Subject: Vacuum interrupter bottle for our 7.2 kV motor contactor

We build indoor contactors that switch motors, transformers and capacitors. We need a sealed single-pole vacuum interrupter bottle, three to a contactor, 20,000 a year.

Each pole carries 400 A at 50 Hz. It must break 4 kA, carry 4 kA for four seconds, and withstand 20 kV for one minute and a 60 kV impulse, tested in the contactor to IEC 62271-106. We want at least 80 mm between live metal outside, through air and over the surface. Life is one million operations, with no servicing inside. A fitter must be able to see from outside when the contacts are worn out.

The bottle hangs under a conductor plate 3 to 8 mm thick, held by one M8 bolt, which you supply. At the lower end, the M8 stud of our insulated push rod reaches 18 mm into the bottle's terminal and clamps a flexible link against it. Both ends are tightened to 15 N·m. Fitters hold the lower terminal with a 16 mm spanner, but sometimes forget, and that must not ruin the bottle.

Our mechanism opens the contacts by 4 mm and may overrun to 5 mm during setting. When closed it presses with 350 N. With the mechanism disconnected, the bottle must close itself with at least 45 N, up to 1,000 m altitude. Holding it open at 4 mm must take no more than 110 N.

It must fit within 70 mm diameter and 160 mm length, bolt included, open or closed, and weigh at most 950 g.

The maker is a vacuum tube works. Its furnace has time for only one pass per bottle, and nobody can reach inside afterwards.

# The design

**What the contactor asks of the bottle**

Three loads matter. The 350 N contact force should run straight from push rod to conductor plate without crossing the insulating tube. The 15 N·m on each M8 thread is worse: it gives about 15 / (0.2 × 0.008) = 9.4 kN of clamping, on copper that the furnace has left soft. The third is twist, when somebody forgets the spanner.

I put a fixed copper stem and a moving copper stem on one axis, with butt contacts between them. The 350 N then passes only through stems and contacts. At 4 kA the arc stays diffuse enough for plain discs, so I need no slotted contacts to drive it round. The discs are copper-chromium, 26 mm across and 4 mm thick, with 1.5 mm edge radii.

The terminals set the stem sizes, not the current. A 16 mm moving stem would leave about 118 mm² of face round the thread, and 9.4 kN would press it at 80 MPa. Soft copper starts to yield at roughly 50 to 70 MPa. At 19.9 mm, less the spanner flats, the face is 201 mm² and sees 47 MPa. The fixed stem has an 18 mm rod under a 23.5 mm boss, whose face sees 28 MPa. Beside its thread the fixed rod has 254 − 50 = 204 mm², or 2.0 A/mm² at 400 A.

**A moving stem through a vacuum wall**

Nothing may slide in the vacuum wall. A flat diaphragm from the stem to a 52 mm bore would be 16 mm wide. Moving it 4 mm stretches it by 3% (√(16² + 4²) = 16.5), and it would not last a million strokes. A bellows spreads the movement: 20 folds take 0.2 mm each.

A bellows outside the tube would add about 40 mm and break the length limit. Inside, it uses length that the outside insulation needs anyway. Air fills the bellows and vacuum surrounds it, so the atmosphere pushes the contacts shut.

That force fixes the diameter. Bellows of 35 mm outside and 26 mm inside have a mean of 30.5 mm, so 731 mm² × 0.101 MPa = 74 N. I estimate the spring rate at 5.5 N/mm, which brings the holding force at 4 mm to 96 N. A 36 mm mean would give 103 N from air alone, or 125 N with the same spring rate, and miss the 110 N limit. The bellows is hydroformed from 316L tube, 0.1 mm thick and 42 mm long as fitted.

**Keeping vapour off the ceramic**

The envelope is one alumina tube, 61.5 mm outside, 52 mm inside and 94 mm long. Glass would sag in a brazing furnace. Two shorter tubes with the shield clamped between them would add two vacuum seams to every bottle. Instead the single tube has an internal rib with 45° flanks, and the vapour shield's step rests on it.

The shield is 0.6 mm copper, floating electrically. Its narrow part, 40 mm across, surrounds the contacts with 6.4 mm of vacuum. Its 48 mm skirt surrounds the upper half of the bellows. Both cut edges are curled inward, because a bare sheet edge would concentrate the field. Its tightest gap to live metal is 4.0 mm, from the skirt's curl to the bellows. If the floating shield takes half of 60 kV, that gap averages 7.5 kV/mm; the open contacts average 15 kV/mm.

A 304L dish under the moving stem's head keeps droplets off the folds. Its sunk middle also centres the bellows' upper end.

**The forgotten spanner**

Thin bellows hardly tolerate twist; I estimate that these yield near 0.75°. So the stem slides in a guide with two keys, which run in keyways with 0.07 mm of play. Key force is 15 N·m over an 18 mm span, about 830 N, or 28 MPa on 22 mm long flanks. Glass-filled PBT takes that briefly and needs no grease, though its fibres can score soft copper.

The keyways end up at whatever angle the furnace leaves them. A guide with a fixed angle could therefore load the bellows for life. Mine turns about half a degree each way until its keys stand mid-play, then three M4 nuts clamp it. The studs are welded to the moving cap's outside, since screw holes would breach the vacuum. The clamp alone could slip just short of 15 N·m, and bare ribs with room to turn would catch the guide half a degree too late. So its six ribs stand in shallow beads filled with epoxy, which sets round them at the chosen angle.

The guide's sleeve also stops the stroke at 6 mm, beyond the permitted overrun. A groove on the stem has its outer edge 2 mm outside the guide and disappears when the contacts have lost 2 mm between them.

**One pass through the furnace**

Both caps are 0.8 mm Kovar, which shrinks nearly with alumina. Stainless steel would shrink about 0.45 mm more across 60 mm on cooling (60 × 10⁻⁵ × 750 K). Their thin edges stand on the ceramic and can give a little.

At 20,000 a year, caps and shields justify drawing tools; this asks for bend radii and, until the shields' edges are curled, no undercuts. The stems are turned from headed blanks, with blind holes that never break into the vacuum. The contacts are pressed, sintered and turned dry. The envelope is pressed and fired, then ground where it seals and where the shield sits. The guide is moulded with draft, then its bore and keys are broached parallel. Getter, studs, nuts, washers and the M8 × 25 bolt are bought.

The order follows from the single pass. The getter is spot-welded into the fixed cap and the studs are welded to the moving cap. Then everything stacks with the fixed end down: fixed stem, cap, contact, envelope, shield, second contact, moving stem, dish, bellows, moving cap. Each piece rests on one already in place, with silver-copper braze in nine joints. A keyed weight lines the cap's beads up with the keyways. The furnace pumps the bottle out through the open seams, then melts them shut. Painting, the guide, electrical conditioning and tests, the label and terminal hardware follow. The bottle still stands on its fixed end when the guide goes on, so the beads hold their epoxy like cups.

**Against the brief**

- 400 A: 2.0 A/mm² in the fixed rod beside its thread; temperature rise to be tested.
- 4 kA for four seconds: at 19.6 A/mm² the copper warms about 8 K (J²ρt/c). The contact spots are to be tested.
- Breaking 4 kA, switching motors, transformers and capacitors, 20 kV and 60 kV: to be tested in the contactor to IEC 62271-106.
- Outside insulation, 80 mm: met, 94 mm through air and over glaze.
- One million operations: to be tested, for bellows, contact wear and the guide's wear on the stem.
- Visible wear: met by the groove.
- Plate of 3 to 8 mm: met. With the thickest plate about 12 mm of thread still engages; with the thinnest the bolt reaches 18.4 mm into 22 mm of thread.
- Push-rod stud, 18 mm: met, with 22 mm of thread.
- 16 mm spanner: met, flats 12 mm long.
- 15 N·m: not yet met. A spanner about 7 mm thick presses the edges of the flats at about 90 MPa, taking pressure that rises from the middle of each flat, so they may bruise. The moving face sees 47 MPa, which is near yield. With an 8 mm plate the fixed stem's thread sees about 37 MPa of shear (9.4 kN / (0.85 × π × 8 × 12)), which is also close. This is the weakest point, and I would not allow a higher torque. It stays open: the flats are pressed past yield, so before release the stems need a copper that keeps its strength through the furnace, such as a dispersion-strengthened grade.
- Forgotten spanner: met by calculation when cold, not yet shown warm. I estimate 0.45° of twist while the guide holds, against the 0.75° where I expect the bellows to yield. Three nuts at 0.9 N·m clamp with only about 3.4 kN, which at a friction of 0.2 holds 13 N·m (3,400 × 0.2 × 0.019), and bare ribs would stop a slip only after another half degree or more. The epoxy round the ribs carries the whole torque without friction: 15 / 0.0225 = 667 N, or 111 N on each of six ribs. On a side of 3 × 1.4 mm that is 26 MPa, about a third of what a filled epoxy bears cold. The ribs' round sides then lift the guide with about 1 kN, which the nuts hold. Heat softens both epoxy and PBT, and the PBT creeps under the nuts, so the warm strength must be worked out, and this must be tested at 15 N·m on a warm bottle before release.
- 4 mm stroke, 5 mm overrun: met, stop at 6 mm.
- 350 N: met, under 5 MPa in the stems.
- Self-closing, 45 N: met by calculation. At 1,000 m with worn contacts, 66 N of air force less 11 N of bellows stretch and 2 N of weight leaves 53 N.
- Holding force, 110 N: met by calculation, 96 N. This and the self-closing force rest on my estimated bellows rate, which needs measuring.
- 70 × 160 mm: met, under 62 mm across and 144 mm long closed as shipped, 156 mm at the stop with an 8 mm plate.
- 950 g: met. The specified mass is 820 g; my sum is nearer 840 g, with about 320 g each for the ceramic and the two stems and 200 g for the rest.
- One furnace pass: met by the stacking order, provided the envelope arrives metallised where it is brazed. Silver-copper does not wet bare alumina, and the metallising isn't in the model yet.
- 20,000 a year: the forming processes suit it; furnace capacity is still to be confirmed.

Two limits remain with the contactor, and its makers have yet to confirm them. It must drive the stem without side load, because the guide's 0.1 mm of play lets the stem tilt 0.14°. Both caps are live, so its enclosure must guard them.

design.py (build123d, millimetres) builds the pieces and their assembly, and ends with product, the parts list, where each made piece names the folder of its shop programs. Its other words: bodies: what moves as one, the first standing still; joins: how the copies of a body hold; joints: a tree, each at 0 in the pose drawn; holds_by: the pair that keeps a setting, or hand, or load; stops: copies that meet at the end of a range; springs: their two ends; order: each copy with the way it comes from, and how far; show: about six seconds of the product at work; stands: false if it is held, hung or bolted down; mounted: what a wall, door or bench holds; part_of: the larger machine; yearly: how many are made in a year; spec: the ratings, loads, sizes and flows of such a product; tools: tool points with their payload; fills: oil, gas, sand, potting or vacuum in a vessel, not drawn; tolerances: datums, sizes and fits that matter, by piece.

FILE: design.py
import math

from build123d import *


# Envelope
ENVELOPE_D, ENVELOPE_L, ENVELOPE_EDGE = 61.5, 94, 0.2
ENVELOPE_BORE = 52
RIB_BORE, RIB_CREST = 42, 2  # seat of the vapour shield, flanks at 45 degrees
LABEL_W, LABEL_H, LABEL_T, LABEL_R, LABEL_UP = 35, 22, 0.15, 1, 37

# Caps
CAP_D = 60  # the braze fillet and the paint that cover the ceramic's land round it are not drawn
CAP_T = 0.8  # thin, so that the lip gives as the seal cools
RIM_H, RIM_R, LIP_R = 3.2, 3, 2.5
WELL_D, WELL_DEPTH, WELL_R = 45.5, 6.5, 2
CUP_D, CUP_H, CUP_R = 59, 5.5, 2  # moving cap
BEADS, BEAD_CIRCLE, BEAD_L, BEAD_R, BEAD_DEPTH = 6, 45, 3, 2.4, 1.6  # stops for the guide's ribs
PLAY = 0.4  # of a pierced hole on what it centres

# Stems and contacts
BOSS_D, BOSS_H, FOOT_R, FOOT_LAND = 23.5, 10, 1.25, 0.4
FOOT_D = BOSS_D + 2 * FOOT_R
EDGE = 0.4
ROOT_R = 0.2
THREAD, PITCH, THREAD_DEPTH, DRILL_D, DRILL_DEPTH, MOUTH_D = 8, 1.25, 22, 6.8, 26, 9  # ISO metric M8 at both terminals, 15 N m
ROD_D = 18  # of the fixed stem
GUIDE_BORE, GUIDE_PLAY = 20, 0.1
STEM_D = GUIDE_BORE - GUIDE_PLAY
HEAD_D = 23.5  # of the moving stem
FLATS, FLATS_L, FLATS_R = 16, 12, 4.5  # for a 16 spanner
KEYWAY_W, KEYWAY_R = 4, 12.5  # they run on from the flats, and out at the cutter's radius
CONTACT_D, CONTACT_T, CONTACT_R = 26, 4, 1.5
SOCKET_D, SOCKET_DEPTH, BRAZE_GAP = 12, 3.5, 0.1
SPIGOT_D, SPIGOT_H = SOCKET_D - BRAZE_GAP, SOCKET_DEPTH - BRAZE_GAP
GAP, GAP_MAX, WEAR = 4, 6, 2  # working stroke, stroke to the stop, wear of both contacts
MARK_W, MARK_DEPTH = 1, 0.3  # wear groove

# Bellows, shields and getter
BELLOWS_D, BELLOWS_BORE, BELLOWS_L, BELLOWS_FREE = 35, 26, 42, 45  # the squeeze seats its ends for brazing and relaxes in the furnace
BELLOWS_PLY, BELLOWS_FOLDS = 0.1, 20
NECK_D, NECK_H = BELLOWS_BORE - BRAZE_GAP, 2  # straight to this height on cap and bellows shield; each centres one end of the bellows
HOOD_D, HOOD_T = 38, 0.5  # bellows shield
HOOD_SINK = NECK_H + 2 * HOOD_T
SHIELD_D, SHIELD_L, SHIELD_T, SHIELD_R, SHIELD_HOLE = 40, 60, 0.6, 3.2, 30
SKIRT_D, SKIRT_L, STEP_R = 48, 26, 2.4  # wide end of the vapour shield
CURL_R, RIM_CURL, HOLE_CURL = 1.25, 270, 210  # the shields' cut edges are rolled out of the field
GETTER_L, GETTER_W, GETTER_T, GETTER_AT = 10, 3, 0.5, 18.5

# Guide
FLANGE_D, FLANGE_T = 51, 2.5
SLEEVE_D, NOSE_L, GUIDE_R, GUIDE_LEAD, DRAFT = 24, 5, 0.6, 0.6, 0.5
KEY_L, KEY_LEAD, KEY_PLAY = 22, 1.5, 0.07  # free when warm, and close enough to guard the bellows from twist
RIB_PLAY = 0.2  # a side, so that the guide takes its angle from the keyways as they were brazed; epoxy then fills it
VENT = 0.4  # the air in the bellows passes over and beyond the keys
KEY_W, KEY_GAP = KEYWAY_W - KEY_PLAY, FLATS + 2 * VENT
STUDS, STUD_CIRCLE, STUD_HOLE = 3, 38, 6.5  # they clamp the guide at that angle

# Bought fasteners
BOLT_L, BOLT_AF, BOLT_HEAD, BOLT_TURN = 25, 13, 5.3, -7  # ISO 4017 M8; its length suits a conductor 3 to 8 thick
WASHER = (8.4, 17, 1.6)  # JIS B 1256 M8: bore, outside, thickness
LOCK_D, LOCK_W, LOCK_T, LOCK_FREE, LOCK_SPLIT, LOCK_TURN = 14.8, 3, 2, 4.7, 6, -74  # DIN 127 M8
STUD_D, STUD_L, STUD_FLANGE_D, STUD_FLANGE_H = 4, 12, 5.5, 1  # ISO 13918 PT M4
STUD_WASHER = (4.3, 12, 1.6)  # DIN 7349 M4
NUT_AF, NUT_HEX, NUT_H, NUT_COLLAR = 7, 3.2, 5, 6.6  # ISO 10511 M4

# Heights over the moving terminal
ENVELOPE_Z = 32
CONTACT_Z = 85
CAP_Z = ENVELOPE_Z + ENVELOPE_L
WELL_Z = CAP_Z + RIM_H - WELL_DEPTH
TERMINAL_Z = WELL_Z + BOSS_H
BOLT_Z = TERMINAL_Z + WASHER[2] + LOCK_FREE  # finger-tight, as shipped
CUP_Z = ENVELOPE_Z - CUP_H
BELLOWS_Z = CUP_Z + CAP_T
HOOD_Z = BELLOWS_Z + BELLOWS_L
HEAD_Z = HOOD_Z - HOOD_SINK + HOOD_T
SHIELD_Z = ENVELOPE_Z + (ENVELOPE_L - RIB_CREST) / 2 - (SKIRT_D - RIB_BORE) / 2 - SKIRT_L
FIXED_L = TERMINAL_Z - CONTACT_Z - CONTACT_T
MOVING_L = CONTACT_Z - CONTACT_T
SLEEVE_L = HOOD_Z - HOOD_SINK - GAP_MAX - CUP_Z
NOSE_Z = CUP_Z - FLANGE_T - NOSE_L
MARK_Z = NOSE_Z - WEAR
KEYWAY_L = NOSE_Z + KEY_L + KEY_LEAD + GAP_MAX

UP = (Align.CENTER, Align.CENTER, Align.MIN)
DOWN = (Align.CENTER, Align.CENTER, Align.MAX)
FLIP = (180, 0, 0)


def ring_edge(part, d, z):
    """The circular edge of diameter d at height z."""
    return [e for e in part.edges().filter_by(GeomType.CIRCLE) if abs(2 * e.radius - d) + abs(e.arc_center.Z - z) < 1e-4]


def flat_face(part, z):
    """The largest level face at height z."""
    return part.faces().filter_by(Plane.XY).filter_by_position(Axis.Z, z - 1e-4, z + 1e-4).sort_by(SortBy.AREA)[-1]


def terminal_hole():
    """A blind, countersunk M8 hole from z = 0 downward; it stays clear of the vacuum."""
    point = DRILL_D / 2 / math.tan(math.radians(70))
    with BuildPart(mode=Mode.PRIVATE) as hole:
        with BuildSketch(Plane.XZ):
            Polygon((0, 0), (0, -DRILL_DEPTH - point), (DRILL_D / 2, -DRILL_DEPTH), (DRILL_D / 2, -THREAD_DEPTH),
                    (THREAD / 2, -THREAD_DEPTH), (THREAD / 2, (THREAD - MOUTH_D) / 2), (MOUTH_D / 2, 0), align=None)
        revolve(axis=Axis.Z)
    return hole.part


def bead_places():
    """The middle of each bead, between the studs, with z pointing outward along it."""
    return [place * Location((0, 0, BEAD_DEPTH - BEAD_R), (0, 90, 0)) for place in PolarLocations(BEAD_CIRCLE / 2, BEADS, 180 / BEADS)]


def make_envelope(stock=0):
    """Alumina tube, alike at both ends. stock is what grinding takes off the ends and the rib's flanks."""
    middle, crest, flank = ENVELOPE_L / 2, RIB_CREST / 2 + stock, (ENVELOPE_BORE - RIB_BORE) / 2
    with BuildPart() as envelope:
        with BuildSketch(Plane.XY.offset(-stock)):
            Circle(ENVELOPE_D / 2)
            Circle(ENVELOPE_BORE / 2, mode=Mode.SUBTRACT)
        extrude(amount=ENVELOPE_L + 2 * stock)
        chamfer(envelope.edges().filter_by(GeomType.CIRCLE), ENVELOPE_EDGE + stock)
        with BuildSketch(Plane.XZ):
            Polygon((RIB_BORE / 2, middle + crest), (RIB_BORE / 2, middle - crest),
                    (ENVELOPE_BORE / 2, middle - crest - flank), (ENVELOPE_BORE / 2, middle + crest + flank), align=None)
        revolve(axis=Axis.Z)
    return envelope.part


def make_fixed_cap():
    """Its edge stands on the envelope at z = 0, and the terminal boss sits in its well."""
    floor = RIM_H - WELL_DEPTH
    with BuildPart() as cap:
        with BuildSketch(Plane.XZ):
            with BuildLine():
                FilletPolyline((CAP_D / 2, 0), (CAP_D / 2, RIM_H), (WELL_D / 2, RIM_H), (WELL_D / 2, floor),
                               ((ROD_D + PLAY) / 2, floor), radius=(LIP_R, RIM_R, WELL_R))
                offset(amount=CAP_T, side=Side.LEFT)
            make_face()
        revolve(axis=Axis.Z)
    return cap.part


def make_moving_cap():
    """A cup, outer face at z = 0, with a neck for the bellows and radial beads for the guide's ribs."""
    with BuildPart() as cap:
        Cylinder(CUP_D / 2, CUP_H, align=UP)
        fillet(ring_edge(cap, CUP_D, 0), CUP_R)
        offset(amount=-CAP_T, openings=cap.faces().sort_by(Axis.Z)[-1])
        for radius, mode, blend, z in ((BEAD_R + CAP_T, Mode.ADD, CAP_T, CAP_T), (BEAD_R, Mode.SUBTRACT, 2 * CAP_T, 0)):
            with BuildPart(mode=mode):
                for place in bead_places():
                    with BuildSketch(Plane(place * Rotation(90, 0, 0))):
                        SlotCenterToCenter(BEAD_L, 2 * radius, rotation=90)
                        split(bisect_by=Plane.YZ)
                    revolve(axis=place.z_axis)
                split(bisect_by=Plane.XY.offset(z))
            fillet([e for wire in flat_face(cap, z).inner_wires() for e in wire.edges()], blend)
        Cylinder(NECK_D / 2, CAP_T + NECK_H, align=UP)
        fillet(ring_edge(cap, NECK_D, CAP_T), CAP_T)
        Hole(NECK_D / 2 - CAP_T)
        fillet(ring_edge(cap, NECK_D - 2 * CAP_T, 0), 2 * CAP_T)
    return cap.part


def make_fixed_stem():
    """The terminal face is z = 0. The boss's coved foot sits on the cap."""
    cove_z = FOOT_LAND - BOSS_H
    with BuildPart() as stem:
        with BuildSketch(Plane.XZ):
            with BuildLine():
                Polyline((BOSS_D / 2, cove_z + FOOT_R), (BOSS_D / 2, 0), (0, 0), (0, -FIXED_L), (ROD_D / 2, -FIXED_L),
                         (ROD_D / 2, -BOSS_H), (FOOT_D / 2, -BOSS_H), (FOOT_D / 2, cove_z))
                RadiusArc((FOOT_D / 2, cove_z), (BOSS_D / 2, cove_z + FOOT_R), FOOT_R)
            make_face()
        revolve(axis=Axis.Z)
        fillet(ring_edge(stem, ROD_D, -BOSS_H), ROOT_R)
        with Locations((0, 0, -FIXED_L)):
            Cylinder(SOCKET_D / 2, SOCKET_DEPTH, align=UP, mode=Mode.SUBTRACT)
        chamfer(ring_edge(stem, BOSS_D, 0) + ring_edge(stem, ROD_D, -FIXED_L) + ring_edge(stem, SOCKET_D, -FIXED_L), EDGE)
        add(terminal_hole(), mode=Mode.SUBTRACT)
    return stem.part


def make_moving_stem():
    """The terminal face is z = 0. The flats stay outside the guide, and let its keys into keyways that leave this face whole."""
    with BuildPart() as stem:
        Cylinder(STEM_D / 2, HEAD_Z, align=UP)
        with Locations((0, 0, MOVING_L)):
            Cylinder(HEAD_D / 2, MOVING_L - HEAD_Z, align=DOWN)
            Cylinder(SOCKET_D / 2, SOCKET_DEPTH, align=DOWN, mode=Mode.SUBTRACT)
        fillet(ring_edge(stem, STEM_D, HEAD_Z), ROOT_R)
        chamfer(ring_edge(stem, STEM_D, 0) + ring_edge(stem, HEAD_D, MOVING_L) + ring_edge(stem, SOCKET_D, MOVING_L), EDGE)
        with BuildSketch(Plane.XY.offset(MARK_Z)):
            Circle(STEM_D)
            Circle(STEM_D / 2 - MARK_DEPTH, mode=Mode.SUBTRACT)
        extrude(amount=MARK_W, mode=Mode.SUBTRACT)
        for width, length, run_out in ((STEM_D, FLATS_L, FLATS_R), (KEYWAY_W, KEYWAY_L, KEYWAY_R)):
            with BuildSketch(Plane.XZ):
                with GridLocations(FLATS + 2 * run_out, 0, 2, 1):
                    SlotCenterToCenter(2 * length, 2 * run_out, rotation=90)
            extrude(amount=width / 2, both=True, mode=Mode.SUBTRACT)
        add(terminal_hole(), rotation=FLIP, mode=Mode.SUBTRACT)
    return stem.part


def make_contact():
    """A plain butt contact: its face is z = 0, and its spigot centres it in the stem."""
    with BuildPart() as contact:
        Cylinder(CONTACT_D / 2, CONTACT_T, align=UP)
        Cylinder(SPIGOT_D / 2, CONTACT_T + SPIGOT_H, align=UP)
        fillet(ring_edge(contact, CONTACT_D, 0), CONTACT_R)
        fillet(ring_edge(contact, SPIGOT_D, CONTACT_T), ROOT_R)
        chamfer(ring_edge(contact, SPIGOT_D, CONTACT_T + SPIGOT_H) + ring_edge(contact, CONTACT_D, CONTACT_T), EDGE)
    return contact.part


def make_vapour_shield(curled=True):
    """A stepped cup, mouth at z = 0, with both ends curled inward; the step seats on the envelope's rib."""
    step = (SKIRT_D - SHIELD_D) / 2
    mouth, lip = (SKIRT_D / 2, CURL_R), (SHIELD_HOLE / 2 + CURL_R, SHIELD_L)
    with BuildPart() as shield:
        with BuildSketch(Plane.XZ):
            with BuildLine():
                FilletPolyline(mouth, (SKIRT_D / 2, SKIRT_L), (SHIELD_D / 2, SKIRT_L + step), (SHIELD_D / 2, SHIELD_L), lip,
                               radius=(STEP_R, STEP_R, SHIELD_R))
                if curled:
                    JernArc(mouth, (0, -1), CURL_R, -RIM_CURL)
                    JernArc(lip, (-1, 0), CURL_R, HOLE_CURL)
                offset(amount=SHIELD_T, side=Side.LEFT)
            make_face()
        revolve(axis=Axis.Z)
    return shield.part


def make_bellows_shield(curl=RIM_CURL):
    """A dish with a curled rim. It covers the bellows at z = 0, and its sunk middle is the neck for the upper cuff."""
    rim = (HOOD_D / 2 - CURL_R, 0)
    with BuildPart() as hood:
        with BuildSketch(Plane.XZ):
            with BuildLine():
                FilletPolyline(((STEM_D + PLAY) / 2, -HOOD_SINK), (NECK_D / 2, -HOOD_SINK), (NECK_D / 2, 0), rim, radius=(2 * HOOD_T, HOOD_T))
                JernArc(rim, (1, 0), CURL_R, curl)
                offset(amount=HOOD_T, side=Side.LEFT)
            make_face()
        revolve(axis=Axis.Z)
    return hood.part


def make_ring(bore, outside, height):
    with BuildPart() as ring:
        Cylinder(outside / 2, height, align=UP)
        Hole(bore / 2)
    return ring.part


def make_bellows():
    with BuildPart() as bellows:
        add(make_ring(BELLOWS_BORE, BELLOWS_D, BELLOWS_L))
        fillet(ring_edge(bellows, BELLOWS_BORE, 0) + ring_edge(bellows, BELLOWS_BORE, BELLOWS_L), CAP_T)
    return bellows.part


def make_guide(stock=0):
    """The flange lies on the moving cap at z = 0, its ribs in the beads. Two keys keep the stem from twisting, and the sleeve's end
    stops its stroke. Bore and keys are moulded with stock and draft, and broached parallel."""
    nose, draft = -FLANGE_T - NOSE_L, DRAFT if stock else 0
    with BuildPart() as guide:
        with Locations(bead_places()):  # ribs
            Cylinder(BEAD_R - RIB_PLAY, BEAD_L)
        split(bisect_by=Plane.XY)
        with BuildSketch():
            Circle(FLANGE_D / 2)
        extrude(amount=-FLANGE_T, taper=2 * DRAFT)
        for length in (SLEEVE_L, nose):
            with BuildSketch():
                Circle(SLEEVE_D / 2)
            extrude(amount=length, taper=DRAFT)
        for z in (0, -FLANGE_T):
            fillet(flat_face(guide, z).inner_wires()[0].edges(), GUIDE_R)
        for length in (SLEEVE_L, nose):
            with BuildSketch():
                Circle(GUIDE_BORE / 2 - stock)
            extrude(amount=length, taper=-draft, mode=Mode.SUBTRACT)
        with Locations((0, 0, SLEEVE_L)):  # leads the stem in, and clears the braze at its head
            Cone(0, GUIDE_BORE / 2 + GUIDE_LEAD, GUIDE_BORE / 2 + GUIDE_LEAD, align=DOWN, mode=Mode.SUBTRACT)
        with BuildSketch(Plane.XY.offset(nose + KEY_L)):  # vents
            Rectangle(GUIDE_BORE + VENT, KEYWAY_W + VENT)
        extrude(amount=SLEEVE_L, taper=-DRAFT, mode=Mode.SUBTRACT)
        for z, length, more, taper in ((0, nose, stock, draft), (0, nose + KEY_L, stock, draft), (nose + KEY_L, KEY_LEAD, 0, 20)):  # keys, lead-in
            with BuildSketch(Plane.XY.offset(z)):
                Rectangle((GUIDE_BORE + SLEEVE_D) / 2, KEY_W + 2 * more)
                Rectangle(KEY_GAP - 2 * more, GUIDE_BORE, mode=Mode.SUBTRACT)
            extrude(amount=length, taper=taper)
        with PolarLocations(STUD_CIRCLE / 2, STUDS):
            Hole(STUD_HOLE / 2)
    return guide.part


def make_getter():
    with BuildPart() as getter:
        Box(GETTER_W, GETTER_L, GETTER_T, align=DOWN)
    return getter.part


def make_label():
    """Wrapped round the envelope's axis, facing -y."""
    radius = ENVELOPE_D / 2
    arc = math.degrees(LABEL_W / radius)
    with BuildPart() as label:
        with BuildSketch(Plane.XZ.rotated((0, 0, -90 - arc / 2))):
            with Locations((radius, 0)):
                Rectangle(LABEL_T, LABEL_H, align=Align.MIN)
        revolve(axis=Axis.Z, revolution_arc=arc)
        fillet(label.edges().sort_by(SortBy.LENGTH)[:4], LABEL_R)
    return label.part


def make_terminal_bolt():
    with BuildPart() as bolt:
        with BuildSketch():
            RegularPolygon(BOLT_AF / 2, 6, major_radius=False)
        extrude(amount=BOLT_HEAD)
        Cone(BOLT_AF / 2 + BOLT_HEAD * math.tan(math.radians(60)), BOLT_AF / 2 - 0.2, BOLT_HEAD, align=UP, mode=Mode.INTERSECT)
        Cylinder(THREAD / 2, BOLT_L, align=DOWN)
        chamfer(ring_edge(bolt, THREAD, -BOLT_L), PITCH / 2)
    return bolt.part


def make_spring_washer():
    """One open left-hand turn at its free height; it goes flat when the bottle is bolted in."""
    turn, rise, radius = 1 - LOCK_SPLIT / 360, LOCK_FREE - LOCK_T, (LOCK_D - LOCK_W) / 2
    with BuildPart() as washer:
        with BuildLine():
            Helix(rise / turn, rise, radius, center=(0, 0, LOCK_T / 2), lefthand=True)
        with BuildSketch(Plane.XZ):
            with Locations((radius, LOCK_T / 2)):
                RectangleRounded(LOCK_W, LOCK_T, EDGE)
        sweep(is_frenet=True)
    return washer.part


def make_weld_stud():
    with BuildPart() as stud:
        Cylinder(STUD_FLANGE_D / 2, STUD_FLANGE_H, align=UP)
        Cylinder(STUD_D / 2, STUD_L, align=UP)
        chamfer(ring_edge(stud, STUD_D, STUD_L), EDGE)
    return stud.part


def make_lock_nut():
    with BuildPart() as nut:
        with BuildSketch():
            RegularPolygon(NUT_AF / 2, 6, major_radius=False)
        extrude(amount=NUT_HEX)
        Cylinder(NUT_COLLAR / 2, NUT_H, align=UP)
        fillet(ring_edge(nut, NUT_COLLAR, NUT_H), EDGE)
        Hole(STUD_D / 2)
    return nut.part


def on_studs(z):
    return [place * Location((0, 0, z), FLIP) for place in PolarLocations(STUD_CIRCLE / 2, STUDS)]


if __name__ == "__main__":
    contact, stud, stud_washer, nut = make_contact(), make_weld_stud(), make_ring(*STUD_WASHER), make_lock_nut()
    assembly = Compound(children=[
        Location((0, 0, ENVELOPE_Z)) * make_envelope(),  # Envelope-1
        Location((0, 0, CAP_Z)) * make_fixed_cap(),  # Fixed cap-1
        Location((0, 0, TERMINAL_Z)) * make_fixed_stem(),  # Fixed stem-1
        Location((GETTER_AT, 0, WELL_Z - CAP_T)) * make_getter(),  # Getter-1
        Location((0, 0, CONTACT_Z)) * contact,  # Contact-1
        Location((0, 0, CONTACT_Z), FLIP) * contact,  # Contact-2
        Location((0, 0, SHIELD_Z)) * make_vapour_shield(),  # Vapour shield-1
        Location((0, 0, 0)) * make_moving_stem(),  # Moving stem-1
        Location((0, 0, HOOD_Z)) * make_bellows_shield(),  # Bellows shield-1
        Location((0, 0, BELLOWS_Z)) * make_bellows(),  # Bellows-1
        Location((0, 0, CUP_Z)) * make_moving_cap(),  # Moving cap-1
        Location((0, 0, CUP_Z)) * make_guide(),  # Guide-1
        *[place * stud for place in on_studs(CUP_Z)],  # Weld stud
        *[place * stud_washer for place in on_studs(CUP_Z - FLANGE_T)],  # Guide washer
        *[place * nut for place in on_studs(CUP_Z - FLANGE_T - STUD_WASHER[2])],  # Lock nut
        Location((0, 0, ENVELOPE_Z + LABEL_UP)) * make_label(),  # Label-1
        Location((0, 0, TERMINAL_Z)) * make_ring(*WASHER),  # Plain washer-1
        Location((0, 0, TERMINAL_Z + WASHER[2]), (0, 0, LOCK_TURN)) * make_spring_washer(),  # Spring washer-1
        Location((0, 0, BOLT_Z), (0, 0, BOLT_TURN)) * make_terminal_bolt(),  # Terminal bolt-1
    ])

ORANGE, YELLOW_ZINC = "#cc4e12 paint", "#a09454 zinc"
ABOVE, BELOW = [0, 0, 1], [0, 0, -1]
KEY_AT, FLANKS = (KEY_GAP + STEM_D) / 4, [(1, 1), (1, -1), (-1, 1), (-1, -1)]
STUD_COPIES, WASHER_COPIES, NUT_COPIES = ([f"{name}-{n + 1}" for n in range(STUDS)] for name in ("Weld stud", "Guide washer", "Lock nut"))

product = {
    "name": "Vacuum interrupter 7.2 kV 400 A",
    "yearly": 20000,
    "part_of": "vacuum contactor",
    "stands": False,
    "mounted": ["Fixed stem-1"],  # bolted under the contactor's conductor plate
    "pieces": {
        "Envelope": {"folder": "envelope", "material": "ceramic Al2O3", "finish": "#ffffff glaze"},
        "Fixed cap": {"folder": "fixed_cap", "material": "nickel alloy Kovar", "finish": ORANGE},
        "Moving cap": {"folder": "moving_cap", "material": "nickel alloy Kovar", "finish": ORANGE},
        "Fixed stem": {"folder": "fixed_stem", "material": "copper OFHC", "finish": "copper"},  # the boss's side is painted with the cap
        "Moving stem": {"folder": "moving_stem", "material": "copper OFHC", "finish": "copper"},
        "Contact": {"folder": "contact", "material": "copper-chromium contact", "finish": "copper"},
        "Vapour shield": {"folder": "vapour_shield", "material": "copper OFHC", "finish": "copper"},
        "Bellows shield": {"folder": "bellows_shield", "material": "stainless steel 304L", "finish": "stainless steel"},
        "Bellows": {"folder": "bellows", "material": "stainless steel 316L", "finish": "stainless steel"},
        "Guide": {"folder": "guide", "material": "PBT-GF30 V0", "finish": "black plastic"},
        "Label": {"folder": "label", "material": "polyester film", "finish": "#eee8d8 plastic"},
        "Getter": {"bought": "getter strip, zirconium-aluminium on nickel, 10 x 3 x 0.5", "material": "nickel alloy 200", "finish": "nickel", "grams": 0.1},
        "Weld stud": {"bought": "weld stud M4 x 12, ISO 13918 PT, A2-50", "material": "stainless steel 304", "finish": "stainless steel", "grams": 1.1,
                      "threads": [{"male": True, "d": STUD_D, "pitch": 0.7, "from": [0, 0, 2], "to": [0, 0, STUD_L]}]},
        "Guide washer": {"bought": "thick washer M4, DIN 7349, 4.3 x 12 x 1.6", "material": "zinc steel", "finish": "zinc steel", "grams": 1.2},
        "Lock nut": {"bought": "ISO10511 M4"},
        "Plain washer": {"bought": "plain washer M8, JIS B 1256, 8.4 x 17 x 1.6", "material": "zinc steel", "finish": YELLOW_ZINC, "grams": 2.1},
        "Spring washer": {"bought": "split spring washer M8, DIN 127 B, 4.7 high when free", "material": "spring steel", "finish": YELLOW_ZINC, "grams": 1.6},
        "Terminal bolt": {"bought": f"ISO4017 M{THREAD}x{BOLT_L}", "finish": YELLOW_ZINC},
    },
    "bodies": {"bottle": ["Envelope-1"], "stem": ["Moving stem-1", "Contact-2", "Bellows shield-1"]},
    "joins": [
        ["Getter-1", "Fixed cap-1", "weld"],  # spot weld
        # One vacuum furnace run empties the bottle past a crimped AgCu28 ring in each seam, then melts it shut; the rings are not drawn
        ["Fixed cap-1", "Fixed stem-1", "braze"],
        ["Contact-1", "Fixed stem-1", "braze"],
        ["Envelope-1", "Fixed cap-1", "braze"],
        ["Vapour shield-1", "Envelope-1", "braze"],
        ["Contact-2", "Moving stem-1", "braze"],
        ["Bellows shield-1", "Moving stem-1", "braze"],
        ["Bellows-1", "Moving cap-1", "braze"],
        ["Moving cap-1", "Envelope-1", "braze"],
        *[[copy, "Moving cap-1", "weld"] for copy in STUD_COPIES],  # capacitor discharge, on a bench welder: the land is too narrow for a hand gun
        ["Guide-1", "Moving cap-1", "glue"],  # heat-resistant filled epoxy in the beads, set round the ribs so that the guide cannot slip; not drawn
        ["Label-1", "Envelope-1", "glue"],  # self-adhesive
    ],
    "joints": [
        {"name": "stroke", "type": "slide", "on": "bottle", "moves": "stem", "at": [0, 0, CUP_Z], "axis": BELOW, "range": [0, GAP_MAX],
         "holds_by": "load"},  # air in the bellows holds it closed with 74 N; the contactor holds the working gap with 96 N
    ],
    "stops": [
        {"joint": "stroke", "at": 0, "between": ["Contact-2", "Contact-1"]},
        {"joint": "stroke", "at": GAP_MAX, "between": ["Bellows shield-1", "Guide-1"]},  # guards the bellows; in service the contactor stops it at GAP
    ],
    "springs": [{"copy": "Bellows-1", "from": ["bottle", [0, 0, BELLOWS_Z]], "to": ["stem", [0, 0, BELLOWS_Z + BELLOWS_L]]}],
    "fills": [{"in": "Envelope-1", "of": "vacuum", "litres": 0.13}],
    "order": [
        {"group": "cap with getter", "steps": [{"put": ["Fixed cap-1"]}, {"put": ["Getter-1"], "from": BELOW, "travel": 10}]},
        {"group": "cap with studs", "steps": [{"put": ["Moving cap-1"]}, {"put": STUD_COPIES, "from": BELOW, "travel": 10}]},
        # Built on its fixed end in a jig that centres the caps. A 3 kg weight, keyed like the guide, lines the beads up with the keyways
        # and holds the moving cap down against the bellows' 17 N.
        {"group": "furnace stack", "steps": [
            {"put": ["Fixed stem-1"]},
            *[{"put": [copy], "from": BELOW, "travel": ENVELOPE_L} for copy in (
                "@cap with getter", "Contact-1", "Envelope-1", "Vapour shield-1", "Contact-2", "Moving stem-1", "Bellows shield-1", "Bellows-1",
                "@cap with studs")],
        ]},
        {"put": ["@furnace stack"]},
        # The beads are filled with epoxy. The guide is turned until its keys stand in the middle of their play, and is clamped there
        # while the epoxy sets.
        *[{"put": copies, "from": BELOW, "travel": 40} for copies in (["Guide-1"], WASHER_COPIES, NUT_COPIES)],  # nuts to 0.9 N m over their drag
        {"put": ["Label-1"], "from": [0, -1, 0], "travel": 20},
        *[{"put": [copy], "from": ABOVE, "travel": 25} for copy in ("Plain washer-1", "Spring washer-1", "Terminal bolt-1")],
    ],
    "show": [{"move": {"stroke": GAP}, "seconds": 1.5}, {"move": {"stroke": 0}, "seconds": 1.5}] * 2,
    "tolerances": {
        "Moving stem": {"features": [{"at": [0, STEM_D / 2, CUP_Z], "size": "h8", "ra": 0.8},
                                     *[{"at": [x * KEY_AT, y * KEYWAY_W / 2, CUP_Z], "place": 0.01} for x, y in FLANKS]]},
        "Guide": {"features": [{"at": [0, GUIDE_BORE / 2, 0], "size": "H9"},
                               *[{"at": [x * KEY_AT, y * KEY_W / 2, 0], "place": 0.01} for x, y in FLANKS]]},
    },
    "spec": {
        "volts": 7200, "amps": 400, "hz": 50, "ka": 4, "bil_kv": 60, "watts_lost": 10,
        "size": [ENVELOPE_D, ENVELOPE_D, BOLT_Z + BOLT_HEAD], "grams": 820,
        "mates": [["Fixed stem-1", "M8"], ["Moving stem-1", "M8"], ["Terminal bolt-1", "stud M8"]],
        "swap": {"pull": [0, -1, 0], "grip": "Envelope-1", "release": "Terminal bolt-1", "live": False, "tools": True},  # the push rod is unscrewed too
        "loads": [{"on": "Moving stem-1", "newtons": 350, "way": ABOVE, "at": [0, 0, 0]}],  # the contactor's contact spring
    },
}
